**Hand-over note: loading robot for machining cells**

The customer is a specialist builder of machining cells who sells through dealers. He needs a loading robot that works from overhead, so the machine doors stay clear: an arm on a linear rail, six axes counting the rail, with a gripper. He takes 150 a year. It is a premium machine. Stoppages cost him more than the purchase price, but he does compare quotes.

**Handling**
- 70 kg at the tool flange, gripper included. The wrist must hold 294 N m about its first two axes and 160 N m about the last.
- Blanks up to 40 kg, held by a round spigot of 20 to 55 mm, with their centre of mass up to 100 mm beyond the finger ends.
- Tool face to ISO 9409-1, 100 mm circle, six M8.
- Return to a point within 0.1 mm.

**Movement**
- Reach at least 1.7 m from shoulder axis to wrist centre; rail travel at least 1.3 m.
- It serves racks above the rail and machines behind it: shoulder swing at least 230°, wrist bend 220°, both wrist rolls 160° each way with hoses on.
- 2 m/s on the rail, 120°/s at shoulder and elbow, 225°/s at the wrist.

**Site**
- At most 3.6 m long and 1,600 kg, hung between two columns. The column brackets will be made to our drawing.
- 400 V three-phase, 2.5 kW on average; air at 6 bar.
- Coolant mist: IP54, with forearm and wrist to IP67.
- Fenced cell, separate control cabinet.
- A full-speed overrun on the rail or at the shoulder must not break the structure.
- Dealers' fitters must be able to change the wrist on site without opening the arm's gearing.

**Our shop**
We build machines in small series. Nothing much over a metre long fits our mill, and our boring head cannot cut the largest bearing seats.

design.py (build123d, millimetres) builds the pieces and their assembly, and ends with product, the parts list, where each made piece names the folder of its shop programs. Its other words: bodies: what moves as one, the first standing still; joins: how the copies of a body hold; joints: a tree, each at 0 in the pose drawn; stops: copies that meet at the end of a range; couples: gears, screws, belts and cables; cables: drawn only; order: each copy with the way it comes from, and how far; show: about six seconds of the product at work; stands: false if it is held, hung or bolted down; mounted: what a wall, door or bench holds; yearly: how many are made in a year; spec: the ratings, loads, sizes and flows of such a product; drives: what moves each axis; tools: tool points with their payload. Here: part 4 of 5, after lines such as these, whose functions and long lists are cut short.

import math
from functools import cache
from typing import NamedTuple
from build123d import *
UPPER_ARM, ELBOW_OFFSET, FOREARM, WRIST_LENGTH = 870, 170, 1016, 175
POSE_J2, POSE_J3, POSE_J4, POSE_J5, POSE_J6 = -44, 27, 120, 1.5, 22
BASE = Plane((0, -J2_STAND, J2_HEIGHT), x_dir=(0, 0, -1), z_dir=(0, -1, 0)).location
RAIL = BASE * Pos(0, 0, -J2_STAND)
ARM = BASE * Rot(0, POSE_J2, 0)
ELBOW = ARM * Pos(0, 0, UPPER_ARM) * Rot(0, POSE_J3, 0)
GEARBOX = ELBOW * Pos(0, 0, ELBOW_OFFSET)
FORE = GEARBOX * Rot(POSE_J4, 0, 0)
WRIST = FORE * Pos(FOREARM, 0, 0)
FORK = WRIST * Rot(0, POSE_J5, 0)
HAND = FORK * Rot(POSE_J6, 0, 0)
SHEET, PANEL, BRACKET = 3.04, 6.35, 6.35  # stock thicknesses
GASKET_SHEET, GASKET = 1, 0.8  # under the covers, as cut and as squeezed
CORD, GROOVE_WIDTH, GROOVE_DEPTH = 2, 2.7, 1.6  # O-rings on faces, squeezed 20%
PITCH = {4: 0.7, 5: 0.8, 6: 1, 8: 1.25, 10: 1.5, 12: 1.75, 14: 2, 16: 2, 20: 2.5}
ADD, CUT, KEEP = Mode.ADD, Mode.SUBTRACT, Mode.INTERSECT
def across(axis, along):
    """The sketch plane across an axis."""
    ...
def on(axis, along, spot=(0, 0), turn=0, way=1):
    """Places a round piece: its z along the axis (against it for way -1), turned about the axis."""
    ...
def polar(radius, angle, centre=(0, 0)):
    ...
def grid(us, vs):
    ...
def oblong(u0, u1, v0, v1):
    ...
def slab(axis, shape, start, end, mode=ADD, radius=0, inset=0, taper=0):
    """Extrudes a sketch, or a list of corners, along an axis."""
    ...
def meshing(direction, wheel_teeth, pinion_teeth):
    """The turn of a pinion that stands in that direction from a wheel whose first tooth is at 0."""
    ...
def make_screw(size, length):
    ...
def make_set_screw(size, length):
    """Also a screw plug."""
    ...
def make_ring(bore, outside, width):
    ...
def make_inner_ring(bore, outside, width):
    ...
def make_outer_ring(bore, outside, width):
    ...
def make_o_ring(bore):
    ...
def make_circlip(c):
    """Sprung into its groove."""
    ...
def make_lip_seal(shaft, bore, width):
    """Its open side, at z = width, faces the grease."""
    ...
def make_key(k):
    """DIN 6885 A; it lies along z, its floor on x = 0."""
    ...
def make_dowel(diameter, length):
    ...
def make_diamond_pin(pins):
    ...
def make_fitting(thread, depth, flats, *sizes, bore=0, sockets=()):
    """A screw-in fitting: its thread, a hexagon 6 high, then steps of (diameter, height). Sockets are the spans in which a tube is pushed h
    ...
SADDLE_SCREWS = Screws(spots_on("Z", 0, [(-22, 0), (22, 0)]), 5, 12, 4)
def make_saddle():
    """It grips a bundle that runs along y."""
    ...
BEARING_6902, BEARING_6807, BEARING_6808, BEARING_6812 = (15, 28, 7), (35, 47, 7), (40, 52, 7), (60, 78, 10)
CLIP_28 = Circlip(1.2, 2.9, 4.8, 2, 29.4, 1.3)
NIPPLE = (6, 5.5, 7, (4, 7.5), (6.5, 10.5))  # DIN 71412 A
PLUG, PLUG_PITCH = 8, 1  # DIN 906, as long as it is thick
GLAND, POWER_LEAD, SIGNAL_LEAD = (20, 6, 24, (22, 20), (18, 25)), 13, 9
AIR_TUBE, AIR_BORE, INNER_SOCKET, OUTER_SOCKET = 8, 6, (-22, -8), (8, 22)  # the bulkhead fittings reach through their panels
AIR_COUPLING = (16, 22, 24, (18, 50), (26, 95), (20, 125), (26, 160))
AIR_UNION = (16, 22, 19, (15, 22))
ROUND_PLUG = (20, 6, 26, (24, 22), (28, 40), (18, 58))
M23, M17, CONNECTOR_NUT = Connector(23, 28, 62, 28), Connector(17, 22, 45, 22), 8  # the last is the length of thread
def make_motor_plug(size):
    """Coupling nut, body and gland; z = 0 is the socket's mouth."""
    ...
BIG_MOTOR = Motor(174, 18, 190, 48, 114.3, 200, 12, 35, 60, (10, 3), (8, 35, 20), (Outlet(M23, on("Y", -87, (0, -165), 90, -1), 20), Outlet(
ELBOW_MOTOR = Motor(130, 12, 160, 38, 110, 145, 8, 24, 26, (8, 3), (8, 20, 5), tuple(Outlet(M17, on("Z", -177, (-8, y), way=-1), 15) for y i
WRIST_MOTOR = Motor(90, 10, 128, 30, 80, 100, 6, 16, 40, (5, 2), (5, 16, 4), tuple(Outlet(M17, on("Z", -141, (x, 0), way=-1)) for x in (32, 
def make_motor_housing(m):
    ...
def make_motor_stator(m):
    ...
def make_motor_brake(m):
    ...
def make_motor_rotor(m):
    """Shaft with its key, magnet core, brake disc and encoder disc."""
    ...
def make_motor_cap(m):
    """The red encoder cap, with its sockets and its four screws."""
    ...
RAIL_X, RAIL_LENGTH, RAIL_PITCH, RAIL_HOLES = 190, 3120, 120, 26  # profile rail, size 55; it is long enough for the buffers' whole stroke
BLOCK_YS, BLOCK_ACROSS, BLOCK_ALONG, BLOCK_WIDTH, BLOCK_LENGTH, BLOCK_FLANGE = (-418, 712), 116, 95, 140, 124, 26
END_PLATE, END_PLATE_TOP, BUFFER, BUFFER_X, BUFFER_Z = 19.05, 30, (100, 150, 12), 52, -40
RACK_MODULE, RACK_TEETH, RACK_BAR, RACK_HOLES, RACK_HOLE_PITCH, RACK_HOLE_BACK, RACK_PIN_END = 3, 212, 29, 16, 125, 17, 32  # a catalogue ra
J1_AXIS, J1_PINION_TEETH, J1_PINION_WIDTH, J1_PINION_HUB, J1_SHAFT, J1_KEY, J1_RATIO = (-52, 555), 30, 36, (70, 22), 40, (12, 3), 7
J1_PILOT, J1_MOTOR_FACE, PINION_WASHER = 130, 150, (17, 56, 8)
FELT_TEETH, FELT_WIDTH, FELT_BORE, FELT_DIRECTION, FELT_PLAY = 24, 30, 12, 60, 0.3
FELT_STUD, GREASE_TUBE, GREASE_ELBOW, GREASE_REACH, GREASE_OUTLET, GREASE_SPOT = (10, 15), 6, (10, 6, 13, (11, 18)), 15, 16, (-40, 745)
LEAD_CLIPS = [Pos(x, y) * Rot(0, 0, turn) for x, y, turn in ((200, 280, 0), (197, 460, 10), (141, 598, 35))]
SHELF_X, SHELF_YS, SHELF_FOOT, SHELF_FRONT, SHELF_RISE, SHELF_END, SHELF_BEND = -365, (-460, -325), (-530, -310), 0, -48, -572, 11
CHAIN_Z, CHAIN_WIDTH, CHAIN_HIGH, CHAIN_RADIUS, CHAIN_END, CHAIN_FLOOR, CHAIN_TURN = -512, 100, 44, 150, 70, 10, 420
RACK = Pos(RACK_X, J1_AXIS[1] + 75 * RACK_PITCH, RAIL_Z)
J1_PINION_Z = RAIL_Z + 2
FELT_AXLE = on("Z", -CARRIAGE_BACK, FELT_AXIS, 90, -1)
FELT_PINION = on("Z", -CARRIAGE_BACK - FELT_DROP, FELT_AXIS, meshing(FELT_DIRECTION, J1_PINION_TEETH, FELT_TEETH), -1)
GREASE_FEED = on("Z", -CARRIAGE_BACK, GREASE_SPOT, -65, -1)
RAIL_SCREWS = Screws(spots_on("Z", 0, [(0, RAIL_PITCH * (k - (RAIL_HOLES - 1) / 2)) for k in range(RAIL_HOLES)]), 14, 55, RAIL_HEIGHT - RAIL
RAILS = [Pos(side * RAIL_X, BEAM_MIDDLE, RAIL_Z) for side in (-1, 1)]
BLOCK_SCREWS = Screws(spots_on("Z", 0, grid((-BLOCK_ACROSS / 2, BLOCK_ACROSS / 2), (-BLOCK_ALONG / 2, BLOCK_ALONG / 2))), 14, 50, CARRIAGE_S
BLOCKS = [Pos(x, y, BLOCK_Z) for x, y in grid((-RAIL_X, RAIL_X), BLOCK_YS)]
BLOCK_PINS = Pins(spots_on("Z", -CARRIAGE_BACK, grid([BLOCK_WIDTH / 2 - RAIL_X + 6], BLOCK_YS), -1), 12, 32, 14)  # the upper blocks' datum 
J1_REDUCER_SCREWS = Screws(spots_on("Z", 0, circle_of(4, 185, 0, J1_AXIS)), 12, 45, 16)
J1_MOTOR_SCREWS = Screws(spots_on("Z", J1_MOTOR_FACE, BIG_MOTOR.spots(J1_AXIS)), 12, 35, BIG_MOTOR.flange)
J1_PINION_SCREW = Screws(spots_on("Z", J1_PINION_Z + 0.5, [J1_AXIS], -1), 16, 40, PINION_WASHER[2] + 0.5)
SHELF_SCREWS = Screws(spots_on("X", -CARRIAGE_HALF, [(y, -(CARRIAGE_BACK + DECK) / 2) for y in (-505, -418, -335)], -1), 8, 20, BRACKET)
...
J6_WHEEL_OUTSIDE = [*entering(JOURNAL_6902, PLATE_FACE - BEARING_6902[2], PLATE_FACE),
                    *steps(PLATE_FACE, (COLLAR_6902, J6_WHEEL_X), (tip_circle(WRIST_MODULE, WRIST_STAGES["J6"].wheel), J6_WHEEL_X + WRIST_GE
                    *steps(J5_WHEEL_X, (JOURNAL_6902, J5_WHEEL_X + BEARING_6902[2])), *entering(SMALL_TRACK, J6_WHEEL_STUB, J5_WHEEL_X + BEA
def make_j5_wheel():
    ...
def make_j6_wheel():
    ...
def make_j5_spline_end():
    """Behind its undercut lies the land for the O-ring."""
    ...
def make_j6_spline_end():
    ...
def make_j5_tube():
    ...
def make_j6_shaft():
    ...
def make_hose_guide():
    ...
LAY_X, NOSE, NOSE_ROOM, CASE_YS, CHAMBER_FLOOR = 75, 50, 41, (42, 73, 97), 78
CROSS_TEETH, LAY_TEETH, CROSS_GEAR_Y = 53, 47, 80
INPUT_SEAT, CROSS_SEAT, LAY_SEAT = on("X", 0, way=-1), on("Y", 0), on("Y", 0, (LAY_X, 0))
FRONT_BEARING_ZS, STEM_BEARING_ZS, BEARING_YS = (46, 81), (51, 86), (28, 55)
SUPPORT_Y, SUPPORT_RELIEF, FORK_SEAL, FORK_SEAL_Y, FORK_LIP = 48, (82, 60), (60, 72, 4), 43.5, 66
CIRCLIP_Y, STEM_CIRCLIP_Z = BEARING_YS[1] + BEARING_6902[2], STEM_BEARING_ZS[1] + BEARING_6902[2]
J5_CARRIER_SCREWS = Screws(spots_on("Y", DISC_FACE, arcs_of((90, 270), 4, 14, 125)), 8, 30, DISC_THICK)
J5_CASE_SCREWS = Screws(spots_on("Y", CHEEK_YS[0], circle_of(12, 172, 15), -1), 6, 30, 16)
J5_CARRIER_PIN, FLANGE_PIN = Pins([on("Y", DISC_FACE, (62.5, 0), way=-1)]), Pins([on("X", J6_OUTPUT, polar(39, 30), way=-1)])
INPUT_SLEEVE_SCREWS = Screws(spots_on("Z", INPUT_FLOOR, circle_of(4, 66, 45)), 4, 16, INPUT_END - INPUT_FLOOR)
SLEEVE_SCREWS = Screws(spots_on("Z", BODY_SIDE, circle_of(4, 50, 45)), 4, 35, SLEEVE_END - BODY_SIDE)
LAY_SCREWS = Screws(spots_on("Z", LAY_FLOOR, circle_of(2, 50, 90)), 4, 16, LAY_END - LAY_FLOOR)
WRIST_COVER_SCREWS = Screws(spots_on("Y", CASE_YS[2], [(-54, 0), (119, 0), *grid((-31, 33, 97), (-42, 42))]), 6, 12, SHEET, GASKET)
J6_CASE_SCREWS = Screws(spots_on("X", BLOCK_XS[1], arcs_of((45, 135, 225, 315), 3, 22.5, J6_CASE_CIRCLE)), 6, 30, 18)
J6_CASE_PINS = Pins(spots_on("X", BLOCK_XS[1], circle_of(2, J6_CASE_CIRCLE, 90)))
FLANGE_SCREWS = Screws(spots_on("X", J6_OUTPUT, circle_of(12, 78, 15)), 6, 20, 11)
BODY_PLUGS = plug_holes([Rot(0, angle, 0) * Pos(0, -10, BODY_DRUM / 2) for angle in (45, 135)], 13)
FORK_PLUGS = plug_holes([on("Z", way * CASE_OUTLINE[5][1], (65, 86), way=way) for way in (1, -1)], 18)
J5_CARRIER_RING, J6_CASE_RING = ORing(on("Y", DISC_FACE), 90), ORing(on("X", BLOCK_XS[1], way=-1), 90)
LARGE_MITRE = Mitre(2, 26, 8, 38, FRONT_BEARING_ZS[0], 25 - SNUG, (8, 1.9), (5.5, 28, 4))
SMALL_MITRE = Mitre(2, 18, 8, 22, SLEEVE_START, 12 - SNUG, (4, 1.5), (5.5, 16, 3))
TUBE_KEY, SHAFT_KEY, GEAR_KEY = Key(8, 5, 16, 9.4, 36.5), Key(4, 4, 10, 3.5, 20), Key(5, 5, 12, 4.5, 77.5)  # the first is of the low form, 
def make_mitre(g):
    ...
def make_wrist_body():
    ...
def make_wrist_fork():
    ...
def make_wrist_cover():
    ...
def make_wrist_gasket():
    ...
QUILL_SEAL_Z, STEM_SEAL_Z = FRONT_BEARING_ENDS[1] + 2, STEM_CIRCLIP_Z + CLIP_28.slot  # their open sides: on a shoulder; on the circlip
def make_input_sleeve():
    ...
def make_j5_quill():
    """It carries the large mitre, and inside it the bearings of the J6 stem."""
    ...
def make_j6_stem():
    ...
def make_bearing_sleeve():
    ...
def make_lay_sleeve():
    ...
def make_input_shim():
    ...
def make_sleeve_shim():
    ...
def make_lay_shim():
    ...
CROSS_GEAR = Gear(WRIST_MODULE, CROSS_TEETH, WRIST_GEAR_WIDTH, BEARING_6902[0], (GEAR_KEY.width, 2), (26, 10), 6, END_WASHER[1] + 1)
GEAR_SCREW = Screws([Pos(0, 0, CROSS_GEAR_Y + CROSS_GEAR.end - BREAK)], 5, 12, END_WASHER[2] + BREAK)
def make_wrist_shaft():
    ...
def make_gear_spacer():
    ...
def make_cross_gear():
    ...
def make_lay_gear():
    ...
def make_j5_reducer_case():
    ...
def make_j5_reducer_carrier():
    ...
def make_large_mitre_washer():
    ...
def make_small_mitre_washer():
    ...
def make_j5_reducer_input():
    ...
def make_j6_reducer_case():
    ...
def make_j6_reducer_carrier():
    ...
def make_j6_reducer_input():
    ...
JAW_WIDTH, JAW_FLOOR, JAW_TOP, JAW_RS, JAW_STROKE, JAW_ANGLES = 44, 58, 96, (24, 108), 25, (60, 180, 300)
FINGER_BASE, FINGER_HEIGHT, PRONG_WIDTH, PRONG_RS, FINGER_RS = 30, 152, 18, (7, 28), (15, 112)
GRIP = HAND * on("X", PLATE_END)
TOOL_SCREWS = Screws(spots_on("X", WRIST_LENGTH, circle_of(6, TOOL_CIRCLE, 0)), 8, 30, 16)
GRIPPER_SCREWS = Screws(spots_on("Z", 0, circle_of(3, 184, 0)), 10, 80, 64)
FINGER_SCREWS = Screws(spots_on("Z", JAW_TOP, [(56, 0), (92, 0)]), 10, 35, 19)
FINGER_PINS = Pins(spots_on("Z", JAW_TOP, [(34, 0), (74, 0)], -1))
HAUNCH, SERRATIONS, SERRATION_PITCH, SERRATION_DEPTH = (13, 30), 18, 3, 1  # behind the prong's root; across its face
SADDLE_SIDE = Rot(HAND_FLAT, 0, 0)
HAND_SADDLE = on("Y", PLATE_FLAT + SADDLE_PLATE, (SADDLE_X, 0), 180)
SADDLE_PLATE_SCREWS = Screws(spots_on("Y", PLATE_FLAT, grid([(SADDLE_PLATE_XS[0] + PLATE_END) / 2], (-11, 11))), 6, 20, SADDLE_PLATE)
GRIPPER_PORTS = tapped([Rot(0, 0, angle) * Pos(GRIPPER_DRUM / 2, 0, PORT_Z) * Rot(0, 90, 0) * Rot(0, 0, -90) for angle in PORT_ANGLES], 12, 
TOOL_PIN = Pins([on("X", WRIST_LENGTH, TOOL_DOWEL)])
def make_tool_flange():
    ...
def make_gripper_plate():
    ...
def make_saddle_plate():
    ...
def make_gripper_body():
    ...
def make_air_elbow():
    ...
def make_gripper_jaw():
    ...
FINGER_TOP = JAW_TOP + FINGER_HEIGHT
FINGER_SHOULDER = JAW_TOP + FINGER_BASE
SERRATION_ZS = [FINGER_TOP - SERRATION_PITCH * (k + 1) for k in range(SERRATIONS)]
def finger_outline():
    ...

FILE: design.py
def make_finger():
    """The jaw's 3000 N at its tip give 210 MPa at the top of the haunch."""
    with BuildPart() as finger:
        slab("Y", finger_outline(), -JAW_WIDTH / 2, JAW_WIDTH / 2)
        for side in (-1, 1):
            slab("Y", oblong(0, FINGER_RS[1], FINGER_SHOULDER, FINGER_TOP), side * PRONG_WIDTH / 2, side * JAW_WIDTH / 2, CUT)
        with BuildSketch(across("Y", 0)):
            with Locations(*grid([PRONG_RS[0]], SERRATION_ZS)):
                RegularPolygon(SERRATION_DEPTH, 4)
        extrude(amount=PRONG_WIDTH, both=True, mode=CUT)
        FINGER_SCREWS.drill(FINGER_BASE - FINGER_SCREWS.grip)
        FINGER_PINS.seats().cut()
    return finger.part


# ---------------------------------------------------------------- places of the drive parts
J1_MOTOR = RAIL * on("Z", J1_MOTOR_FACE, J1_AXIS, way=-1)

J2_MOTOR = BASE * on("Y", J2_MOTOR_FACE, turn=180)
J3_MOTOR = ELBOW * on("Y", J3_MOTOR_FACE, J3_MOTOR_AXIS)
J3_TURN = meshing(J3_DIRECTION, J3_WHEEL_TEETH, J3_PINION_TEETH)
J3_GEAR = ELBOW * on("Y", J3_GEAR_Y, J3_MOTOR_AXIS, J3_TURN)
WRIST_MOTORS = [GEARBOX * on("X", FRAME_FACE, spot) for spot in WRIST_MOTOR_AXES.values()]
MOTORS = [(J1_MOTOR, BIG_MOTOR), (J2_MOTOR, BIG_MOTOR), (J3_MOTOR, ELBOW_MOTOR), *[(place, WRIST_MOTOR) for place in WRIST_MOTORS]]
POWER_MOUTHS, ENCODER_MOUTHS = ([place * m.outlets[k].mouth() for place, m in MOTORS] for k in (0, 1))
WHEEL_TURNS = {"J4": 0, "J5": POSE_J4 + 180, "J6": POSE_J4 + 180}
WRIST_TURNS = {axis: meshing(s.direction - WHEEL_TURNS[axis], s.wheel, s.pinion) + WHEEL_TURNS[axis] for axis, s in WRIST_STAGES.items()}
WRIST_ROTORS = [GEARBOX * on("X", FRAME_FACE, WRIST_MOTOR_AXES[axis], turn) for axis, turn in WRIST_TURNS.items()]
MOTOR_PINIONS = {axis: GEARBOX * on("X", s.x, WRIST_MOTOR_AXES[axis], WRIST_TURNS[axis]) for axis, s in WRIST_STAGES.items()}
SHAFTS = FORE * on("X", 0, turn=180)
SHAFT_MITRES = WRIST * on("X", 0, turn=180, way=-1)
J5_INPUT = WRIST * on("Y", 0, turn=180 + 180 / LARGE_MITRE.teeth, way=-1)
CROSS_TURN = 180 + 180 / SMALL_MITRE.teeth
LAY_TURN = meshing(0, CROSS_TEETH, LAY_TEETH) - (CROSS_TURN + POSE_J5) * CROSS_TEETH / LAY_TEETH
CROSS = WRIST * on("Y", 0, turn=CROSS_TURN)
LAY = FORK * on("Y", 0, (LAY_X, 0), LAY_TURN)
J6_INPUT = FORK * on("X", LAY_X, turn=LAY_TURN + 180 / SMALL_MITRE.teeth)
JAWS = [GRIP * Rot(0, 0, angle) for angle in JAW_ANGLES]
SMALL_BEARINGS = [shaft * Pos(0, 0, z) for shaft, zs in ((SHAFTS, (J6_WHEEL_OUTSIDE[0][1], J5_WHEEL_X)), (SHAFT_MITRES, STEM_BEARING_ZS), (CROSS, BEARING_YS), (LAY, BEARING_YS)) for z in zs]
REAR_BEARINGS, FRONT_BEARINGS = [SHAFTS * Pos(0, 0, x) for x in REAR_BEARING_XS[:2]], [SHAFT_MITRES * Pos(0, 0, z) for z in FRONT_BEARING_ZS]
END_WASHERS = [*[MOTOR_PINIONS[axis] * Pos(0, 0, g.end) for axis, g in WRIST_PINIONS.items()], *[shaft * Pos(0, 0, CROSS_GEAR_Y + CROSS_GEAR.end) for shaft in (CROSS, LAY)]]
RINGS = [ELBOW * SLEEVE_RING, FORE * HOSE_GUIDE * GUIDE_RING]
SADDLES = [*[RAIL * at for at in LEAD_CLIPS], ELBOW * ELBOW_SADDLE, HAND * SADDLE_SIDE * HAND_SADDLE]
NIPPLES = [BASE * J2_NIPPLE.places[0], ELBOW * J3_NIPPLE.places[0], GEARBOX * CASE_NIPPLE.places[0], RAIL * RACK_NIPPLE.places[0]]
PLUGS = [frame * at for frame, holes in ((BASE, J2_PLUG), (ELBOW, J3_PLUG), (GEARBOX, CASE_PLUG), (WRIST, BODY_PLUGS), (FORK, FORK_PLUGS)) for at in holes.places]
CLAMPS, EARTHS = [BASE * CLAMP, ELBOW * Pos(0, *ELBOW_CLAMP), ARM * ARM_CLAMP], [BASE * EARTH, ELBOW * ELBOW_EARTH]
J2_SEAT, HOOD = BASE * COVER_SEAT.location, ELBOW * HOOD_SEAT.location
BASE_PANEL, ELBOW_PANEL = BASE * Pos(-GASKET, 0, 0), ELBOW * Pos(GASKET, 0, 0)
AIR_INLET, GLANDS = BASE_PANEL * PANEL_HOLES[2].places[0], [BASE_PANEL * at for at in PANEL_HOLES[3].places]
AIR_OUTLET = ELBOW_PANEL * NOSE_HOLES[1].places[0]
AIR_ELBOWS = [GRIP * at for at in GRIPPER_PORTS.places]
O_RINGS = {
    "J2 case O-ring": [(BASE, J2_CASE_RING)], "J2 motor O-ring": [(BASE, J2_MOTOR_RING)], "J3 case O-ring": [(ELBOW, J3_CASE_RING)], "J3 motor O-ring": [(ELBOW, J3_MOTOR_RING)],
    "Wrist motor O-ring": [(GEARBOX, ring) for ring in WRIST_MOTOR_RINGS], "Gear case O-ring": [(GEARBOX, GEAR_CASE_RING)], "J4 case O-ring": [(GEARBOX, J4_CASE_RING)],
    "Forearm O-ring": [(FORE, J4_CARRIER_RING)], "Tip O-ring": [(FORE, TIP_RING)], "Root O-ring": [(FORE, ROOT_RING)], "Wrist O-ring": [(WRIST, J5_CARRIER_RING), (FORK, J6_CASE_RING)],
}

SCREWS = {
    "Rail screw": together(RAIL_SCREWS, RAILS).moved(RAIL * UNDER_BED), "Rack screw": RACK_FIXING.moved(RAIL), "Block screw": together(BLOCK_SCREWS, BLOCKS).moved(RAIL),
    "J1 reducer screw": J1_REDUCER_SCREWS.moved(RAIL), "J1 motor screw": J1_MOTOR_SCREWS.moved(RAIL), "J1 pinion screw": J1_PINION_SCREW.moved(RAIL), "Input screw": together(INPUT_SCREW, [J1_MOTOR, J2_MOTOR]),
    "Shelf screw": SHELF_SCREWS.moved(RAIL), "Chain screw": CHAIN_SCREWS.moved(RAIL), "Tray screw": TRAY_SCREWS.moved(RAIL), "Foot screw": FOOT_SCREWS.moved(RAIL),
    "J2 cover screw": J2_COVER_SCREWS.moved(J2_SEAT), "J2 case screw": J2_CASE_SCREWS.moved(BASE), "J2 motor screw": J2_MOTOR_SCREWS.moved(BASE),
    "Guide screw": GUIDE_SCREWS.moved(BASE), "Clamp screw": together(CLAMP_SCREWS, CLAMPS), "Lid screw": LID_SCREWS.moved(BASE), "Base panel screw": PANEL_SCREWS.moved(BASE),
    "Socket screw": together(SOCKET_SCREWS, SOCKETS).moved(BASE_PANEL), "Battery screw": BATTERY_SCREWS.moved(BASE_PANEL * BATTERY), "Earth screw": together(EARTH_SCREW, EARTHS),
    "J2 hub screw": J2_HUB_SCREWS.moved(ARM), "J3 hub screw": J3_HUB_SCREWS.moved(ARM), "Head cover screw": HEAD_COVER_SCREWS.moved(ARM), "Hatch screw": HATCH_SCREWS.moved(ARM),
    "Stop block screw": J3_BLOCK_SCREWS.moved(ARM), "Saddle screw": together(SADDLE_SCREWS, SADDLES),
    "J3 pinion screw": ELBOW_MOTOR.end_screw().moved(J3_MOTOR), "Pinion screw": together(WRIST_MOTOR.end_screw(), WRIST_ROTORS), "Gear screw": together(GEAR_SCREW, [CROSS, LAY]),
    "Large mitre screw": LARGE_MITRE.end_screw().moved(J5_INPUT), "Small mitre screw": SMALL_MITRE.end_screw().moved(J6_INPUT),
    "J3 case screw": J3_CASE_SCREWS.moved(ELBOW), "J3 motor screw": J3_MOTOR_SCREWS.moved(ELBOW), "Holder screw": HOLDER_SCREWS.moved(ELBOW), "Side cover screw": SIDE_SCREWS.moved(ELBOW),
    "Hood screw": HOOD_SCREWS.moved(HOOD), "Elbow panel screw": NOSE_SCREWS.moved(ELBOW), "Bracket screw": BRACKET_SCREWS.moved(ELBOW),
    "Valve screw": together(VALVE_SCREWS, VALVE_PLACES).moved(ELBOW), "Sleeve ring screw": RING_SCREWS.moved(RINGS[0]),
    "Gear case screw": CASE_SCREWS.moved(GEARBOX), "Wrist motor screw": WRIST_MOTOR_SCREWS.moved(GEARBOX), "J4 case screw": J4_CASE_SCREWS.moved(GEARBOX),
    "Adapter screw": ADAPTER_SCREWS.moved(FORE), "Root screw": ROOT_SCREWS.moved(FORE), "Wrist screw": WRIST_SCREWS.moved(FORE),
    "Hose guide screw": HOSE_GUIDE_SCREWS.moved(FORE * HOSE_GUIDE), "Guide ring screw": RING_SCREWS.moved(RINGS[1]),
    "J5 carrier screw": J5_CARRIER_SCREWS.moved(WRIST), "Input sleeve screw": INPUT_SLEEVE_SCREWS.moved(WRIST * INPUT_SEAT), "Sleeve screw": SLEEVE_SCREWS.moved(WRIST * CROSS_SEAT), "Lay screw": LAY_SCREWS.moved(FORK * LAY_SEAT),
    "J5 case screw": J5_CASE_SCREWS.moved(FORK), "Wrist cover screw": WRIST_COVER_SCREWS.moved(FORK), "J6 case screw": J6_CASE_SCREWS.moved(FORK),
    "Flange screw": FLANGE_SCREWS.moved(HAND), "Tool screw": TOOL_SCREWS.moved(HAND), "Gripper screw": GRIPPER_SCREWS.moved(GRIP), "Finger screw": together(FINGER_SCREWS, JAWS),
    "Saddle plate screw": SADDLE_PLATE_SCREWS.moved(HAND * SADDLE_SIDE),
}
PINS = {
    "Rack dowel": RACK_DOWELS.moved(RAIL), "Block dowel": BLOCK_PINS.moved(RAIL), "Base dowel": BASE_PINS.first().moved(RAIL), "Base diamond pin": BASE_PINS.relieved().moved(RAIL),
    "J2 hub dowel": J2_HUB_PIN.relieved().moved(ARM), "J3 hub dowel": J3_HUB_PIN.relieved((0, 0, UPPER_ARM)).moved(ARM), "Case dowel": CASE_PINS.first().moved(GEARBOX), "Case diamond pin": CASE_PINS.relieved().moved(GEARBOX),
    "Adapter dowel": ADAPTER_PIN.relieved().moved(FORE), "Root dowel": ROOT_PIN.moved(FORE), "Wrist dowel": WRIST_PIN.relieved().moved(FORE), "J5 carrier dowel": J5_CARRIER_PIN.relieved().moved(WRIST),
    "J6 case dowel": J6_CASE_PINS.first().relieved().moved(FORK), "Flange dowel": FLANGE_PIN.relieved().moved(HAND), "Tool dowel": TOOL_PIN.relieved().moved(HAND),
    "Finger dowel": together(FINGER_PINS.first(), JAWS), "Finger diamond pin": together(FINGER_PINS.relieved(), JAWS),
}


def both_ends(xs):
    return [SHAFTS * on("Z", along, way=way) for along, way in zip(xs, (1, -1))]


def placed(piece, places):
    return [piece.moved(place) for place in places]


def screws(name):
    return placed(make_screw(SCREWS[name].size, SCREWS[name].length), SCREWS[name].heads())


def dowels(name):
    pins = PINS[name]
    pin = make_diamond_pin(pins) if pins.diamond else make_dowel(pins.diameter, pins.length)
    return placed(pin, [at * Pos(0, 0, -pins.sunk) for at in pins.places])


def o_rings(name):
    return [make_o_ring(ring.bore).moved(frame * ring.middle()) for frame, ring in O_RINGS[name]]


if __name__ == "__main__":
    assembly = Compound(children=[
        RAIL * make_beam(),  # Beam-1
        RAIL * make_upper_strip(),  # Upper strip-1
        RAIL * make_lower_strip(),  # Lower strip-1
        RAIL * make_datum_bar(),  # Datum bar-1
        RAIL * make_upper_bed(),  # Upper bed-1
        RAIL * make_lower_bed(),  # Lower bed-1
        *placed(make_end_plate(), [RAIL * at for at in END_PLATES]),  # End plate
        *placed(make_buffer(*BUFFER), [RAIL * end * at for end in END_PLATES for at in BUFFER_HOLES.places]),  # Buffer
        RAIL * TRAY * make_chain_tray(),  # Chain tray-1
        *placed(make_chain_end(), [RAIL * at for at in CHAIN_ENDS]),  # Chain end
        *placed(make_rail(), [RAIL * at for at in RAILS]),  # Guide rail
        *placed(make_guide_block(), [RAIL * at for at in BLOCKS]),  # Guide block
        RAIL * RACK * make_rack(),  # Rack-1
        RAIL * make_carriage(),  # Carriage-1
        RAIL * make_carriage_deck(),  # Carriage deck-1
        RAIL * make_deck_bed(),  # Deck bed-1
        *placed(make_block_bed(), [RAIL * at for at in BLOCKS]),  # Block bed
        *placed(make_strike_plate(), [RAIL * at for at in STRIKE_PLATES]),  # Strike plate
        RAIL * make_cable_shelf(),  # Cable shelf-1
        RAIL * FELT_AXLE * make_felt_axle(),  # Felt axle-1
        RAIL * FELT_PINION * make_felt_pinion(),  # Felt pinion-1
        RAIL * GREASE_FEED * make_grease_elbow(),  # Grease elbow-1
        *placed(make_saddle(), SADDLES),  # Saddle
        RAIL * make_j1_reducer_case(),  # J1 reducer case-1
        RAIL * Pos(J1_AXIS) * make_j1_reducer_output(),  # J1 reducer output-1
        J1_MOTOR * make_j1_reducer_input(),  # J1 reducer input-1
        RAIL * on("Z", J1_PINION_Z + J1_PINION_WIDTH, J1_AXIS, way=-1) * make_j1_pinion(),  # J1 pinion-1
        RAIL * on("Z", J1_PINION_Z, J1_AXIS, way=-1) * make_pinion_washer(),  # Pinion washer-1
        *placed(make_motor_housing(BIG_MOTOR), [J1_MOTOR, J2_MOTOR]),  # Big motor housing
        *placed(make_motor_stator(BIG_MOTOR), [J1_MOTOR, J2_MOTOR]),  # Big motor stator
        *placed(make_motor_brake(BIG_MOTOR), [J1_MOTOR, J2_MOTOR]),  # Big motor brake
        *placed(make_motor_cap(BIG_MOTOR), [J1_MOTOR, J2_MOTOR]),  # Big motor encoder
        *placed(make_motor_rotor(BIG_MOTOR), [J1_MOTOR, J2_MOTOR]),  # Big motor rotor
        BASE * make_base(),  # Base-1
        *placed(make_j2_buffer(), [BASE * at for at in J2_STOPS]),  # J2 buffer
        *placed(make_ring(*FOOT_WASHER), [RAIL * at * Pos(0, 0, FOOT_THICK) for at in FOOT_SCREWS.places]),  # Foot washer
        J2_SEAT * make_j2_gasket(),  # J2 gasket-1
        J2_SEAT * Pos(0, 0, GASKET) * make_j2_cover(),  # J2 cover-1
        *placed(make_earth_lug(), EARTHS),  # Earth lug
        *placed(make_ring(*EARTH_WASHER), [at * Pos(0, 0, EARTH_LUG) for at in EARTHS]),  # Earth washer
        BASE * make_j2_reducer_case(),  # J2 reducer case-1
        ARM * make_j2_reducer_carrier(),  # J2 reducer carrier-1
        J2_MOTOR * make_j2_input_gear(),  # J2 reducer input-1
        BASE * make_guide_plate(),  # Guide plate-1

        *placed(make_harness_clamp(), CLAMPS),  # Harness clamp
        *placed(make_grommet(), [BASE * at for at in GROMMETS]),  # Grommet
        BASE * make_lid_gasket(),  # Lid gasket-1
        BASE * Pos(0, GASKET, 0) * make_guide_lid(),  # Guide lid-1
        BASE * make_base_panel_gasket(),  # Base panel gasket-1
        BASE_PANEL * make_base_panel(),  # Base panel-1
        *placed(make_socket(), [BASE_PANEL * at for at in SOCKETS]),  # Socket
        BASE_PANEL * SOCKETS[0] * make_hood(*SIGNAL_HOOD),  # Signal hood-1
        BASE_PANEL * SOCKETS[1] * make_hood(*POWER_HOOD),  # Power hood-1
        AIR_INLET * make_fitting(*AIR_COUPLING, bore=AIR_BORE, sockets=[INNER_SOCKET]),  # Air coupling-1
        GLANDS[0] * make_fitting(*GLAND, bore=POWER_LEAD),  # Cable gland-1
        GLANDS[1] * make_fitting(*GLAND, bore=SIGNAL_LEAD),  # Signal gland-1
        BASE_PANEL * BATTERY * make_battery_box(),  # Battery box-1
        ARM * make_upper_arm(),  # Upper arm-1
        ARM * make_j3_stop_block(),  # J3 stop block-1
        ARM * make_v_ring(),  # V-ring-1
        ARM * make_head_gasket(),  # Head gasket-1
        ARM * Pos(0, GASKET, 0) * make_head_cover(),  # Head cover-1
        ARM * make_hatch_gasket(),  # Hatch gasket-1
        ARM * Pos(0, GASKET, 0) * make_arm_hatch(),  # Arm hatch-1
        ELBOW * make_j3_reducer_case(),  # J3 reducer case-1
        ARM * Pos(0, 0, UPPER_ARM) * make_j3_reducer_carrier(),  # J3 reducer carrier-1
        ARM * Pos(0, 0, UPPER_ARM) * make_j3_liner(),  # J3 liner-1
        ELBOW * on("Y", 0) * make_j3_centre_gear(),  # J3 centre gear-1
        ELBOW * on("Y", J3_FLOOR - J3_SEAL[2]) * make_lip_seal(*J3_SEAL),  # J3 tube seal-1
        J3_GEAR * make_j3_pinion(),  # J3 pinion-1
        J3_GEAR * Pos(0, 0, J3_PINION.end) * make_j3_washer(),  # J3 washer-1
        J3_MOTOR * make_motor_housing(ELBOW_MOTOR),  # J3 motor housing-1
        J3_MOTOR * make_motor_stator(ELBOW_MOTOR),  # J3 motor stator-1
        J3_MOTOR * make_motor_brake(ELBOW_MOTOR),  # J3 motor brake-1
        J3_MOTOR * make_motor_cap(ELBOW_MOTOR),  # J3 motor encoder-1
        ELBOW * on("Y", J3_MOTOR_FACE, J3_MOTOR_AXIS, J3_TURN) * make_motor_rotor(ELBOW_MOTOR),  # J3 motor rotor-1
        ELBOW * make_elbow_housing(),  # Elbow housing-1
        ELBOW * make_clamp_holder(),  # Clamp holder-1
        ELBOW * make_side_gasket(),  # Side gasket-1
        ELBOW * Pos(0, -GASKET, 0) * make_side_cover(),  # Side cover-1
        HOOD * make_hood_gasket(),  # Hood gasket-1
        HOOD * Pos(0, 0, GASKET) * make_hood_cover(),  # Hood cover-1
        ELBOW * make_elbow_panel_gasket(),  # Elbow panel gasket-1
        ELBOW_PANEL * make_elbow_panel(),  # Elbow panel-1
        *placed(make_fitting(*ROUND_PLUG), [ELBOW_PANEL * at for at in NOSE_HOLES[0].places]),  # Tool plug
        AIR_OUTLET * make_fitting(*AIR_UNION, bore=AIR_BORE, sockets=[INNER_SOCKET, OUTER_SOCKET]),  # Air outlet-1
        ELBOW * make_valve_bracket(),  # Valve bracket-1
        *placed(make_valve(), [ELBOW * at for at in VALVE_PLACES]),  # Valve block
        *placed(make_hose_ring(), RINGS),  # Hose ring
        GEARBOX * make_motor_plate(),  # Motor plate-1
        GEARBOX * make_gear_case(),  # Gear case-1
        *dowels("Case dowel"),  # Case dowel
        *dowels("Case diamond pin"),  # Case diamond pin
        *placed(make_motor_housing(WRIST_MOTOR), WRIST_MOTORS),  # Wrist motor housing
        *placed(make_motor_stator(WRIST_MOTOR), WRIST_MOTORS),  # Wrist motor stator
        *placed(make_motor_brake(WRIST_MOTOR), WRIST_MOTORS),  # Wrist motor brake
        *placed(make_motor_cap(WRIST_MOTOR), WRIST_MOTORS),  # Wrist motor encoder
        *placed(make_motor_rotor(WRIST_MOTOR), WRIST_ROTORS),  # Wrist motor rotor
        *placed(make_motor_plug(M23), POWER_MOUTHS[:2]),  # Big power plug
        *placed(make_motor_plug(M17), POWER_MOUTHS[2:]),  # Power plug
        *placed(make_motor_plug(M17), ENCODER_MOUTHS),  # Encoder plug
        MOTOR_PINIONS["J4"] * make_j4_pinion(),  # J4 pinion-1
        MOTOR_PINIONS["J5"] * make_j5_pinion(),  # J5 pinion-1
        MOTOR_PINIONS["J6"] * make_j6_pinion(),  # J6 pinion-1
        *placed(make_end_washer(), END_WASHERS),  # End washer
        GEARBOX * make_j4_reducer_case(),  # J4 reducer case-1
        FORE * make_j4_reducer_carrier(),  # J4 reducer carrier-1
        GEARBOX * on("X", 0) * make_j4_input_gear(),  # J4 reducer input-1
        FORE * make_forearm_adapter(),  # Forearm adapter-1
        FORE * make_forearm(),  # Forearm-1
        FORE * HOSE_GUIDE * make_hose_guide(),  # Hose guide-1
        SHAFTS * make_j5_tube(),  # J5 tube-1
        SHAFTS * make_j6_shaft(),  # J6 shaft-1
        *placed(make_j5_spline_end(), both_ends(J5_TUBE_XS)),  # J5 spline end
        *placed(make_j6_spline_end(), both_ends(J6_SHAFT_XS)),  # J6 spline end
        SHAFTS * make_j5_wheel(),  # J5 wheel-1
        SHAFTS * make_j6_wheel(),  # J6 wheel-1
        SHAFT_MITRES * make_j5_quill(),  # J5 quill-1
        SHAFT_MITRES * make_j6_stem(),  # J6 stem-1
        SHAFT_MITRES * TUBE_KEY.place() * make_key(TUBE_KEY),  # Tube key-1
        *placed(make_key(SHAFT_KEY), [shaft * SHAFT_KEY.place() for shaft in (SHAFT_MITRES, CROSS, LAY)]),  # Shaft key
        *placed(make_key(GEAR_KEY), [shaft * GEAR_KEY.place() for shaft in (CROSS, LAY)]),  # Gear key
        *placed(make_outer_ring(*BEARING_6808), REAR_BEARINGS),  # Rear bearing outer
        *placed(make_inner_ring(*BEARING_6808), REAR_BEARINGS),  # Rear bearing inner
        *placed(make_outer_ring(*BEARING_6807), FRONT_BEARINGS),  # Front bearing outer
        *placed(make_inner_ring(*BEARING_6807), FRONT_BEARINGS),  # Front bearing inner
        *placed(make_outer_ring(*BEARING_6902), SMALL_BEARINGS),  # Shaft bearing outer
        *placed(make_inner_ring(*BEARING_6902), SMALL_BEARINGS),  # Shaft bearing inner
        FORE * on("X", TUBE_SEAL_X, way=-1) * make_lip_seal(*TUBE_SEAL),  # Tube seal-1
        SHAFTS * on("Z", WHEEL_SEAL_X, way=-1) * make_lip_seal(*WHEEL_SEAL),  # Wheel seal-1
        SHAFTS * Pos(0, 0, sum(NOSE_GROOVE[1:]) / 2) * make_o_ring(NOSE_RING),  # Nose O-ring-1
        SHAFT_MITRES * on("Z", QUILL_SEAL_Z + QUILL_SEAL[2], way=-1) * make_lip_seal(*QUILL_SEAL),  # Quill seal-1
        SHAFT_MITRES * on("Z", STEM_SEAL_Z + STEM_SEAL[2], way=-1) * make_lip_seal(*STEM_SEAL),  # Stem seal-1
        *placed(make_gear_spacer(), [shaft * Pos(0, 0, CIRCLIP_Y) for shaft in (CROSS, LAY)]),  # Gear spacer
        *placed(make_circlip(CLIP_28), [WRIST * CROSS_SEAT * Pos(0, 0, CIRCLIP_Y), FORK * LAY_SEAT * Pos(0, 0, CIRCLIP_Y), SHAFT_MITRES * Pos(0, 0, STEM_CIRCLIP_Z)]),  # Circlip
        WRIST * INPUT_SEAT * make_input_sleeve(),  # Input sleeve-1
        WRIST * INPUT_SEAT * make_input_shim(),  # Input shim-1
        WRIST * make_wrist_body(),  # Wrist body-1
        *placed(make_mitre(LARGE_MITRE), [SHAFT_MITRES, J5_INPUT]),  # Large mitre gear
        *placed(make_mitre(SMALL_MITRE), [SHAFT_MITRES, CROSS, LAY, J6_INPUT]),  # Small mitre gear
        FORK * make_j5_reducer_case(),  # J5 reducer case-1
        WRIST * make_j5_reducer_carrier(),  # J5 reducer carrier-1
        J5_INPUT * make_j5_reducer_input(),  # J5 reducer input-1
        J5_INPUT * on("Z", LARGE_MITRE.front(), way=-1) * make_large_mitre_washer(),  # Large mitre washer-1
        WRIST * CROSS_SEAT * make_bearing_sleeve(),  # Bearing sleeve-1
        WRIST * CROSS_SEAT * make_sleeve_shim(),  # Sleeve shim-1
        FORK * LAY_SEAT * make_lay_sleeve(),  # Lay sleeve-1
        FORK * LAY_SEAT * make_lay_shim(),  # Lay shim-1
        WRIST * on("Y", SUPPORT_Y) * make_outer_ring(*BEARING_6812),  # Support bearing outer-1
        WRIST * on("Y", SUPPORT_Y) * make_inner_ring(*BEARING_6812),  # Support bearing inner-1
        *placed(make_wrist_shaft(), [CROSS, LAY]),  # Wrist shaft
        CROSS * Pos(0, 0, CROSS_GEAR_Y) * make_cross_gear(),  # Cross gear-1
        LAY * Pos(0, 0, CROSS_GEAR_Y) * make_lay_gear(),  # Lay gear-1
        FORK * make_wrist_fork(),  # Wrist fork-1
        FORK * on("Y", FORK_SEAL_Y) * make_lip_seal(*FORK_SEAL),  # Fork seal-1
        FORK * make_wrist_gasket(),  # Wrist gasket-1
        FORK * Pos(0, GASKET, 0) * make_wrist_cover(),  # Wrist cover-1
        FORK * make_j6_reducer_case(),  # J6 reducer case-1
        HAND * make_j6_reducer_carrier(),  # J6 reducer carrier-1
        J6_INPUT * make_j6_reducer_input(),  # J6 reducer input-1
        J6_INPUT * on("Z", SMALL_MITRE.front(), way=-1) * make_small_mitre_washer(),  # Small mitre washer-1
        HAND * make_tool_flange(),  # Tool flange-1
        *dowels("Tool dowel"),  # Tool dowel
        HAND * make_gripper_plate(),  # Gripper plate-1
        HAND * SADDLE_SIDE * make_saddle_plate(),  # Saddle plate-1
        GRIP * make_gripper_body(),  # Gripper body-1
        *placed(make_gripper_jaw(), JAWS),  # Gripper jaw
        *placed(make_finger(), JAWS),  # Finger
        *placed(make_air_elbow(), AIR_ELBOWS),  # Air elbow
        *placed(make_fitting(*NIPPLE), NIPPLES),  # Grease nipple
        *placed(make_set_screw(PLUG, PLUG), PLUGS),  # Grease plug
        *o_rings("J2 case O-ring"),  # J2 case O-ring
        *o_rings("J2 motor O-ring"),  # J2 motor O-ring
        *o_rings("J3 case O-ring"),  # J3 case O-ring
        *o_rings("J3 motor O-ring"),  # J3 motor O-ring
        *o_rings("Wrist motor O-ring"),  # Wrist motor O-ring
        *o_rings("Gear case O-ring"),  # Gear case O-ring
        *o_rings("J4 case O-ring"),  # J4 case O-ring
        *o_rings("Forearm O-ring"),  # Forearm O-ring
        *o_rings("Tip O-ring"),  # Tip O-ring
        *o_rings("Root O-ring"),  # Root O-ring
        *o_rings("Wrist O-ring"),  # Wrist O-ring
        *dowels("Rack dowel"),  # Rack dowel
        *dowels("Block dowel"),  # Block dowel
        *dowels("Base dowel"),  # Base dowel
        *dowels("Base diamond pin"),  # Base diamond pin
        *dowels("J2 hub dowel"),  # J2 hub dowel
        *dowels("J3 hub dowel"),  # J3 hub dowel
        *dowels("Adapter dowel"),  # Adapter dowel
        *dowels("Root dowel"),  # Root dowel
        *dowels("Wrist dowel"),  # Wrist dowel
        *dowels("J5 carrier dowel"),  # J5 carrier dowel
        *dowels("Flange dowel"),  # Flange dowel
        *dowels("J6 case dowel"),  # J6 case dowel
        *dowels("Finger dowel"),  # Finger dowel
        *dowels("Finger diamond pin"),  # Finger diamond pin
        *screws("Rail screw"),  # Rail screw
        *screws("Rack screw"),  # Rack screw
        *screws("Block screw"),  # Block screw
        *screws("J1 reducer screw"),  # J1 reducer screw
        *screws("J1 motor screw"),  # J1 motor screw
        *screws("J1 pinion screw"),  # J1 pinion screw
        *screws("Input screw"),  # Input screw
        *screws("Shelf screw"),  # Shelf screw
        *screws("Chain screw"),  # Chain screw
        *screws("Tray screw"),  # Tray screw
        *screws("Foot screw"),  # Foot screw
        *screws("J2 cover screw"),  # J2 cover screw
        *screws("J2 case screw"),  # J2 case screw
        *screws("J2 motor screw"),  # J2 motor screw
        *screws("Guide screw"),  # Guide screw
        *screws("Clamp screw"),  # Clamp screw
        *screws("Lid screw"),  # Lid screw
        *screws("Base panel screw"),  # Base panel screw
        *screws("Socket screw"),  # Socket screw
        *screws("Battery screw"),  # Battery screw
        *screws("Earth screw"),  # Earth screw
        *screws("J2 hub screw"),  # J2 hub screw
        *screws("J3 hub screw"),  # J3 hub screw
        *screws("Head cover screw"),  # Head cover screw
        *screws("Hatch screw"),  # Hatch screw
        *screws("Stop block screw"),  # Stop block screw
        *screws("Saddle screw"),  # Saddle screw
        *screws("J3 pinion screw"),  # J3 pinion screw
        *screws("Pinion screw"),  # Pinion screw
        *screws("Gear screw"),  # Gear screw
        *screws("Large mitre screw"),  # Large mitre screw
        *screws("Small mitre screw"),  # Small mitre screw
        *screws("J3 case screw"),  # J3 case screw
        *screws("J3 motor screw"),  # J3 motor screw
        *screws("Holder screw"),  # Holder screw
        *screws("Side cover screw"),  # Side cover screw
        *screws("Hood screw"),  # Hood screw
        *screws("Elbow panel screw"),  # Elbow panel screw
        *screws("Bracket screw"),  # Bracket screw
        *screws("Valve screw"),  # Valve screw
        *screws("Sleeve ring screw"),  # Sleeve ring screw
        *screws("Gear case screw"),  # Gear case screw
        *screws("Wrist motor screw"),  # Wrist motor screw
        *screws("J4 case screw"),  # J4 case screw
        *screws("Adapter screw"),  # Adapter screw
        *screws("Root screw"),  # Root screw
        *screws("Wrist screw"),  # Wrist screw
        *screws("Hose guide screw"),  # Hose guide screw
        *screws("Guide ring screw"),  # Guide ring screw
        *screws("J5 carrier screw"),  # J5 carrier screw
        *screws("Sleeve screw"),  # Sleeve screw
        *screws("Input sleeve screw"),  # Input sleeve screw
        *screws("Lay screw"),  # Lay screw
        *screws("J5 case screw"),  # J5 case screw
        *screws("Wrist cover screw"),  # Wrist cover screw
        *screws("J6 case screw"),  # J6 case screw
        *screws("Flange screw"),  # Flange screw
        *screws("Tool screw"),  # Tool screw
        *screws("Gripper screw"),  # Gripper screw
        *screws("Finger screw"),  # Finger screw
        *screws("Saddle plate screw"),  # Saddle plate screw
    ])

# ---------------------------------------------------------------- the product
YELLOW, BLACK, GREY = "#f6cb12 paint", "black paint", "#6c6e72 paint"
IRON, CAST, BAR, PLATE, STEEL, GEAR, TOUGH = "ductile iron", "aluminium A356", "aluminium 6061-T6", "aluminium 5052-H32", "structural steel S355", "case-hardening steel 16MnCr5", "alloy steel 42CrMo4"
MADE = {
    "Beam": (STEEL, "#6f7b7e paint"), "Upper strip": (STEEL, "#5c6263 paint"), "Lower strip": (STEEL, "#5c6a6e paint"), "End plate": (STEEL, "#6f7b7e paint"), "Chain tray": (STEEL, "#6f7b7e paint"),
    "Datum bar": (STEEL, "steel"), "Carriage": (STEEL, GREY), "Carriage deck": (STEEL, GREY), "Cable shelf": (STEEL, "#b99a68 zinc steel"), "Pinion washer": ("steel C45", "blackened steel"),
    "Base": (IRON, YELLOW), "J2 cover": (CAST, YELLOW), "Guide plate": (PLATE, YELLOW), "Guide lid": (CAST, YELLOW), "Base panel": (PLATE, YELLOW),
    "Upper arm": (IRON, YELLOW), "Head cover": (PLATE, YELLOW), "Arm hatch": (PLATE, YELLOW),
    "Elbow housing": (CAST, YELLOW), "Side cover": (PLATE, YELLOW), "Hood cover": (CAST, YELLOW), "Elbow panel": (PLATE, YELLOW), "J3 pinion": (GEAR, "ground steel"),
    "Valve bracket": ("mild steel S235", BLACK), "Hose ring": ("acetal (POM)", "black plastic"), "Motor plate": (BAR, YELLOW), "Gear case": (CAST, YELLOW),
    "Forearm adapter": (BAR, YELLOW), "Forearm": (CAST, YELLOW), "Hose guide": ("mild steel S235", BLACK), "J5 tube": (TOUGH, "steel"), "J6 shaft": (TOUGH, "steel"),
    "J5 wheel": (GEAR, "ground steel"), "J6 wheel": (GEAR, "ground steel"), "Wrist body": (CAST, YELLOW), "Bearing sleeve": ("steel C45", "steel"), "Wrist shaft": (TOUGH, "steel"),
    "Cross gear": (GEAR, "ground steel"), "Lay gear": (GEAR, "ground steel"), "Wrist fork": (CAST, YELLOW), "Wrist cover": (PLATE, YELLOW),
    "Tool flange": ("steel C45", "blackened steel"), "Gripper plate": (BAR, "#1c1c1e anodised aluminium"), "Finger": (TOUGH, "#4c4a52 blackened steel"),
    "Strike plate": (STEEL, "#3c4042 paint"), "Clamp holder": ("mild steel S235", "zinc steel"), "J3 stop block": (STEEL, "blackened steel"), "J3 liner": ("acetal (POM)", "white plastic"),
    **{f"{axis} pinion": (GEAR, "ground steel") for axis in WRIST_STAGES}, "J5 quill": (TOUGH, "steel"), "J6 stem": (TOUGH, "steel"),
    **{name: ("steel C45", "steel") for name in ("J3 washer", "End washer", "Gear spacer", "Input sleeve", "Lay sleeve")}, **{f"{name} shim": ("steel DC01", "steel") for name in ("Input", "Sleeve", "Lay")},
    **{f"{name} gasket": ("rubber NBR", "black rubber") for name in ("J2", "Lid", "Base panel", "Head", "Hatch", "Side", "Hood", "Elbow panel", "Wrist")},
    "Saddle plate": ("mild steel S235", BLACK), "J5 spline end": (TOUGH, "steel"), "J6 spline end": (TOUGH, "steel"), **{f"{size} mitre washer": ("steel C45", "steel") for size in ("Large", "Small")},
    **{name: (TOUGH, "ground steel") for name in ("Base diamond pin", "J2 hub dowel", "Case diamond pin", "Small diamond pin")},
}
ONE_SHAPE = {"Small diamond pin": [name for name, pins in PINS.items() if pins.diamond and name not in MADE]}


def bought(name, finish, grams, material="steel", threads=()):
    return {"bought": name, "finish": finish, "material": material, "grams": grams, **({"threads": list(threads)} if threads else {})}


def stud(size, length, pitch):
    return [{"male": True, "d": size, "pitch": pitch, "from": [0, 0, 0], "to": [0, 0, -length]}]


def motor(prefix, m, name, grams):
    parts = {"housing": ("black paint", 0.22), "stator": ("copper", 0.42), "brake": ("steel", 0.1), "encoder": ("#b3223a plastic", 0.02), "rotor": ("steel", 0.24)}
    threads = {"rotor": m.end_screw().tapped().threads(), **{part: [thread for outlet in m.sockets(part == "encoder") for thread in outlet.threads()] for part in ("housing", "encoder")}}
    return {f"{prefix} {part}": bought(name, finish, round(share * grams), "PC" if part == "encoder" else "steel", threads.get(part, ())) for part, (finish, share) in parts.items()}


def motor_plug(size, rating, grams):
    nut = [{**thread, "male": False} for thread in stud(size.thread, CONNECTOR_NUT, 1)]
    return bought(f"keyed circular plug M{size.thread}x1, straight, {rating}", "black plastic", grams, "zinc", nut)


def reducer(prefix, name, grams, output="carrier", inlet="reducer input", case_threads=(), threads=(), inlet_threads=()):
    return {f"{prefix} reducer case": bought(name, "black paint", grams[0], threads=case_threads), f"{prefix} reducer {output}": bought(name, "blackened steel", grams[1], threads=threads),
            f"{prefix} {inlet}": bought(name, "ground steel", grams[2], threads=inlet_threads)}


def thin_bearing(prefix, size, rating, grams):
    name = "thin section bearing {} x {} x {}, radial, ".format(*size) + rating
    return {f"{prefix} {ring}": bought(name, "ground steel", round(share * grams)) for ring, share in (("outer", 0.57), ("inner", 0.43))}


J4_RATIO, J5_RATIO, J6_RATIO = (stage.reducer for stage in WRIST_STAGES.values())
GUIDE_NAME = f"profile rail and carriages 55, flanged, {RAIL_LENGTH} long, 114 kN"
CONNECTOR = "heavy-duty connector size 16 B with lever, four modules, 500 V 40 A"
FELT_NAME = f"felt lubricating pinion module {RACK_MODULE}, {FELT_TEETH} teeth, {FELT_WIDTH} wide, on a hollow axle with M10 stud and push-in socket for 6 mm tube"
MOTOR_FITTINGS = "shaft seal, thermal protector and absolute encoder"
GRIPPER_NAME = "three-jaw centric gripper, pneumatic cylinder 6 bar, size 240, 25 mm a jaw, 9 kN, with holding spring and sensor"
BOUGHT = {
    "Buffer": bought("crane buffer 100 x 150, cellular polyurethane, 1200 J, with M12 stud", "black rubber", 850, "rubber", stud(12, 18, 1.75)),
    "J2 buffer": bought("crash buffer 44 x 40 for one hit, folding steel tube, 1800 J in 22 mm, 90 kN at most, with M12 stud", "blackened steel", 190, threads=stud(12, 18, 1.75)),
    "Rack": bought("precision rack module 3, 29 x 29 x 1998, hardened and ground, quality 6, drilled", "#77776f steel", 11300),
    **{f"{name} bed": bought("steel-filled epoxy resin for moulding machine seats, 150 MPa, poured", "#4a4e50 plastic", grams, "epoxy resin") for name, grams in (("Upper", 6000), ("Lower", 2500), ("Deck", 1500), ("Block", 110))},
    "J1 pinion": bought("precision pinion module 3, 30 teeth, hardened and ground, quality 6, keyed bore 40", "ground steel", 1850),
    "Felt pinion": bought(FELT_NAME, "grey felt", 45, "felt"), "Felt axle": bought(FELT_NAME, "zinc steel", 95, threads=stud(*FELT_STUD, PITCH[FELT_STUD[0]])),
    "Grease elbow": bought("push-in elbow M10x1 for 6 mm grease tube, swivelling, 80 bar", "nickel", 18, "brass", stud(*GREASE_ELBOW[:2], 1)),
    "Saddle": bought("cable clamp, two-screw saddle for a bundle of 26", "black plastic", 9, "PA6"),
    "Chain end": bought("end bracket for an energy chain 100 x 44, with M6 inserts", "black plastic", 130, "PA6-GF30", CHAIN_END_SCREWS.tapped(CHAIN_FLOOR).threads()),
    "Guide rail": bought(GUIDE_NAME, "ground steel", 47000, "bearing steel"), "Guide block": bought(GUIDE_NAME, "#3a4048 steel", 5200, "bearing steel", BLOCK_SCREWS.tapped(BLOCK_FLANGE).threads()),
    "Foot washer": {"bought": "ISO7089 M20"},
    **motor("Big motor", BIG_MOTOR, "AC servo motor 174 frame, 4.5 kW 400 V, 30 N m at stall, 3100 rpm at most, with 24 V brake of 50 N m, " + MOTOR_FITTINGS + " rated for safe position limits", 23000),
    **motor("J3 motor", ELBOW_MOTOR, "AC servo motor 130 frame, 2.5 kW 400 V, 12 N m at stall, 4000 rpm at most, with 24 V brake of 22 N m, " + MOTOR_FITTINGS, 11000),
    **motor("Wrist motor", WRIST_MOTOR, "AC servo motor 90 frame, 1.2 kW 400 V, 4.5 N m at stall, 4000 rpm at most, with 24 V brake of 8 N m, " + MOTOR_FITTINGS, 4300),
    "Big power plug": motor_plug(M23, "3 phases, earth and brake, 630 V 30 A", 120), "Power plug": motor_plug(M17, "3 phases, earth and brake, 630 V 14 A", 55), "Encoder plug": motor_plug(M17, "12 poles, 60 V", 50),
    **reducer("J1", f"planetary gearbox {J1_RATIO}:1, size 150, 450 N m", (10500, 6000, 800), "output", case_threads=J1_MOTOR_SCREWS.tapped(22).threads(), threads=J1_SHAFT_THREAD.threads()),
    **reducer("J2", f"cycloidal reducer {J2_RATIO}:1 with main bearings and input gear, 3900 N m", (17000, 32000, 900), threads=J2_HUB_SCREWS.tapped().threads()),
    **reducer("J3", f"hollow cycloidal reducer {J3_RATIO}:1 with main bearings and centre gear, 1600 N m", (8500, 11000, 2800), inlet="centre gear", threads=J3_CARRIER_THREADS.threads()),
    **reducer("J4", f"hollow cycloidal reducer {J4_RATIO}:1 with main bearings and centre gear, 400 N m", (4800, 5200, 1000), threads=ADAPTER_SCREWS.tapped().threads()),
    **reducer("J5", f"flat cycloidal reducer {J5_RATIO}:1 with main bearings, 400 N m", (3600, 4400, 600), threads=J5_CARRIER_SCREWS.tapped().threads(), inlet_threads=LARGE_MITRE.end_screw().tapped().threads()),
    **reducer("J6", f"cycloidal reducer {J6_RATIO}:1 with main bearings, 250 N m", (2200, 1900, 130), threads=FLANGE_SCREWS.tapped().threads(), inlet_threads=SMALL_MITRE.end_screw().tapped().threads()),

    "Socket": bought(CONNECTOR, "#8a8d90 paint", 200, "aluminium"), "Signal hood": bought(CONNECTOR, "#6c6f72 paint", 300, "aluminium"), "Power hood": bought(CONNECTOR, "#6c6f72 paint", 450, "aluminium"),
    "Air coupling": bought("bulkhead air coupling with shut-off, M16x1.5, push-in socket for 8 mm tube inside, 10 bar", "brass", 340, "brass", stud(16, 22, 1.5)),
    **{name: bought("cable gland M20x1.5 for leads of 7 to 13", "black plastic", 14, "PA6", stud(20, 6, 1.5)) for name in ("Cable gland", "Signal gland")},
    "Harness clamp": bought("cable clamp, two-screw saddle for a bundle 33 x 30", "black plastic", 14, "PA6"), "Grommet": bought("cable grommet for leads of 13 and 9, in a 38 hole, nbr", "black rubber", 18, "rubber"),
    "Battery box": bought("encoder battery box 6 V for a panel, with sealed lid, fuse and four alkaline C cells", "black plastic", 330, "ABS"),
    "Earth lug": bought("bare ring terminal 6 mm2, M6", "tin", 2.1, "copper"), "Earth washer": bought("toothed lock washer DIN 6798 A, M6", "zinc steel", 0.4, "spring steel"),
    "Tool plug": bought("circular connector with plug, M20x1.5, 12 poles, 24 V", "black plastic", 70, "brass", stud(20, 6, 1.5)), "Air outlet": bought("push-in bulkhead union M16x1.5 for 8 mm tube, 10 bar", "brass", 45, "brass", stud(16, 22, 1.5)),
    "Valve block": bought("valve manifold with three 5/2 solenoid valves, 24 V 1 W, 6 bar", "#c4c4bf paint", 620, "aluminium"),
    "Air elbow": bought("push-in elbow M12x1.5, 10 mm tube, swivelling, 10 bar", "black plastic", 26, "brass", stud(12, 6, 1.5)),
    "Grease nipple": bought("lubricating nipple M6 x 1, straight, with ball check", "zinc steel", 3, threads=stud(6, 5.5, 1)),
    "Grease plug": bought("taper screw plug DIN906 M8x1, steel, hexagon socket 4", "blackened steel", 2.5, threads=stud(PLUG, PLUG, PLUG_PITCH)),
    **{name: {"bought": f"ORING {seals[0][1].bore:g}x{CORD}"} for name, seals in O_RINGS.items()},
    "V-ring": bought("V-ring seal for a shaft of 98 to 105, nbr", "black rubber", 14, "rubber"), "Fork seal": bought("rotary shaft seal 60 x 72 x 4, slim, nbr", "black rubber", 9, "rubber"),
    "Circlip": {**bought("bore circlip DIN 472 28 x 1.2, groove 29.4 x 1.3", "blackened steel", 1.8, "spring steel"), "flexible": True},
    "J3 tube seal": bought("rotary shaft seal 50 x 72 x 8, type A, nbr", "black rubber", 32, "rubber"), "Tube seal": bought("rotary shaft seal 42 x 55 x 7, type A, nbr", "black rubber", 15, "rubber"),
    **{name: bought("rotary shaft seal {:.0f} x {:.0f} x {}, type A, nbr".format(*size), "black rubber", grams, "rubber") for name, size, grams in (("Wheel seal", WHEEL_SEAL, 4), ("Quill seal", QUILL_SEAL, 12), ("Stem seal", STEM_SEAL, 6))},
    "Nose O-ring": {"bought": f"ORING {NOSE_RING}x{CORD}"},
    **{name: {"bought": f"ISO2338 {pins.diameter}x{pins.length}"} for name, pins in PINS.items() if not pins.diamond},
    "Tube key": bought("low key with round ends, 8 x 5 x 16, C45", "steel", 4), "Shaft key": bought("square key with round ends, 4 x 4 x 10, C45", "steel", 1),
    "Gear key": bought("square key with round ends, 5 x 5 x 12, C45", "steel", 2),
    **thin_bearing("Shaft bearing", BEARING_6902, "4.3 kN", 16),
    **thin_bearing("Rear bearing", BEARING_6808, "clearance C3, 4.5 kN", 34), **thin_bearing("Front bearing", BEARING_6807, "clearance C3, 4.4 kN", 30), **thin_bearing("Support bearing", BEARING_6812, "sealed, 11.4 kN", 105),
    "Large mitre gear": bought("mitre gear module 2, 26 teeth, hardened, keyed bore 25", "ground steel", 140), "Small mitre gear": bought("mitre gear module 2, 18 teeth, hardened, keyed bore 12", "ground steel", 45),
    "Gripper body": bought(GRIPPER_NAME, "#9a8760 anodised aluminium", 13500, "aluminium", GRIPPER_PORTS.threads()), "Gripper jaw": bought(GRIPPER_NAME, "blackened steel", 1100, threads=FINGER_SCREWS.tapped().threads()),
    **{name: {"bought": f"ISO4762 M{s.size}x{s.length}", "finish": "blackened steel"} for name, s in SCREWS.items()},
}


def one(*names):
    """Copies by name: a bare name is its first copy, a set of screws or dowels all of its copies."""
    copies, sets = [], SCREWS | PINS
    for name in names:
        copies += [name] if name[-1].isdigit() and "-" in name else many(name, len(sets[name].places) if name in sets else 1)
    return copies


def many(name, count, first=1):
    return [f"{name}-{k}" for k in range(first, first + count)]


def stator_of(prefix, k):
    return [f"{prefix} {part}-{k}" for part in ("housing", "stator", "brake", "encoder")]


def motor_of(prefix, k):
    return [*stator_of(prefix, k), f"{prefix} rotor-{k}"]


def rings(prefix, k):
    return [f"{prefix} outer-{k}", f"{prefix} inner-{k}"]


def point(frame, *place):
    return [round(v, 3) for v in (frame * Pos(*place)).position]


def heading(frame, *way):
    return [round(v, 6) for v in ((frame * Pos(*way)).position - frame.position).normalized()]


X, Y, Z = (1, 0, 0), (0, 1, 0), (0, 0, 1)
BACK_X, BACK_Y, BACK_Z = (-1, 0, 0), (0, -1, 0), (0, 0, -1)


def hinge(name, parent, child, frame, axis, limits=None, at=(0, 0, 0)):
    return {"name": name, "type": "hinge", "on": parent, "moves": child, "at": point(frame, *at), "axis": heading(frame, *axis), **({"range": limits} if limits else {})}


def span(size, pose, middle=0):
    return [middle - size / 2 - pose, middle + size / 2 - pose]


def couple(follows, drive, ratio, follower, driver, unit=False):
    return {"follows": follows, "drive": drive, "ratio": ratio, "between": one(follower, driver), **({"unit": True} if unit else {})}


def put(names, frame=None, way=None, travel=60):
    copies = [copy for name in ([names] if isinstance(names, str) else names) for copy in ([name] if name[0] == "@" else one(name))]
    return {"put": copies, **({"from": heading(frame, *way), "travel": travel} if frame else {})}


def pour(*names):
    return {**put(names), "in_place": "poured"}


def slide_in(names, frame, *moves):
    return {**put(names), "path": [[round(v, 3) for v in (frame * Pos(*move)).position - frame.position] for move in moves]}


def drive_in(name, first=1, count=None, further=5):
    """The step that drives a set of screws or dowels, or some of it."""
    s = (SCREWS | PINS)[name]
    return put(many(name, count or len(s.places), first), s.places[first - 1], Z, s.length + further)


def plug_in(k, frame, *moves):
    """The two plugs of motor k come in by these moves, and are then pushed home."""
    plugs = {f"Big power plug-{k}" if k < 3 else f"Power plug-{k - 2}": POWER_MOUTHS[k - 1], f"Encoder plug-{k}": ENCODER_MOUTHS[k - 1]}
    return [{**put(copy), "path": [[round((CONNECTOR_NUT + 4) * v, 3) for v in heading(mouth, *Z)], *slide_in(copy, frame, *moves)["path"]]} for copy, mouth in plugs.items()]


def rail_screws():
    """Those under a guide block go in last, with the blocks pushed along."""
    screws_ = {f"Rail screw-{k}": min(abs(at.position.Y - y) for y in BLOCK_YS) < 110 for k, at in enumerate(together(RAIL_SCREWS, RAILS).places, 1)}
    free, covered = ([copy for copy, under in screws_.items() if under == wanted] for wanted in (False, True))
    return put(free, RAIL, Z), {**put(covered, RAIL, Z), "aside": {copy: [230 * v for v in heading(RAIL, *Y)] for copy in many("Guide block", 4)}}


def from_the_side(name, frame, way):
    """Twelve screws round the forearm, brought in three at a time between its ribs."""
    return [slide_in(many(name, 3, 3 * k + 1), frame, (way * (SCREWS[name].length + 1), 0, 0), (0, *polar(60, 45 + 90 * k))) for k in range(4)]


def group(name, *steps_):
    return {"group": name, "steps": list(steps_)}


def shaft_in_sleeve(k, sleeve, shim_, frame):
    """On the bench, where the shaft's free end can stand on the press's table."""
    shaft = group(f"shaft {k}", put(f"Wrist shaft-{k}"), put(rings("Shaft bearing", 2 * k + 3), frame, BACK_Z), put(rings("Shaft bearing", 2 * k + 4), frame, Z))
    return [shaft, put(sleeve), put(f"@shaft {k}", frame, Z), put(f"Circlip-{k}", frame, Z, 35), put(f"Shaft key-{k + 1}", frame, X, 10), put(f"Small mitre gear-{k + 1}", frame, BACK_Z, 20),
            put(f"Gear spacer-{k}", frame, Z, 30), put(f"Gear key-{k}", frame, X, 10), put(shim_, frame, BACK_Z)]


def cable(diameter, finish, *stations):
    return {"d": diameter, "finish": finish, "through": [[body, point(frame, *place), heading(frame, *way)] for body, frame, place, way in stations]}


def supply(diameter, finish, y, z, start, crest, lane):
    """From the base's panel over the shelf into the cable chain."""
    top = SHELF_X - 30
    return cable(diameter, finish, ("carriage", BASE_PANEL, (start, y, z), BACK_X), ("carriage", BASE, (*crest, HOOD_Z), BACK_Y), ("carriage", BASE, (top + 28 + 0.4 * lane, -410, HOOD_Z - 25 + lane), (0.1, -1, -0.6)),
                 ("carriage", RAIL, (top, -425 - lane, -60), BACK_Z), ("carriage", RAIL, (top + 12, -425 - lane, CHAIN_Z + 200), BACK_Z), ("carriage", RAIL, (top + 40, -530 + lane, CHAIN_Z + 70), (0.3, 0, -1)),
                 ("carriage", RAIL, (SHELF_X + BRACKET + CHAIN_HIGH / 2 + 4, SHELF_YS[0] + 15, CHAIN_Z - lane), Y), ("carriage", RAIL * CHAIN_ENDS[0], (4, CHAIN_END, -lane), Y))
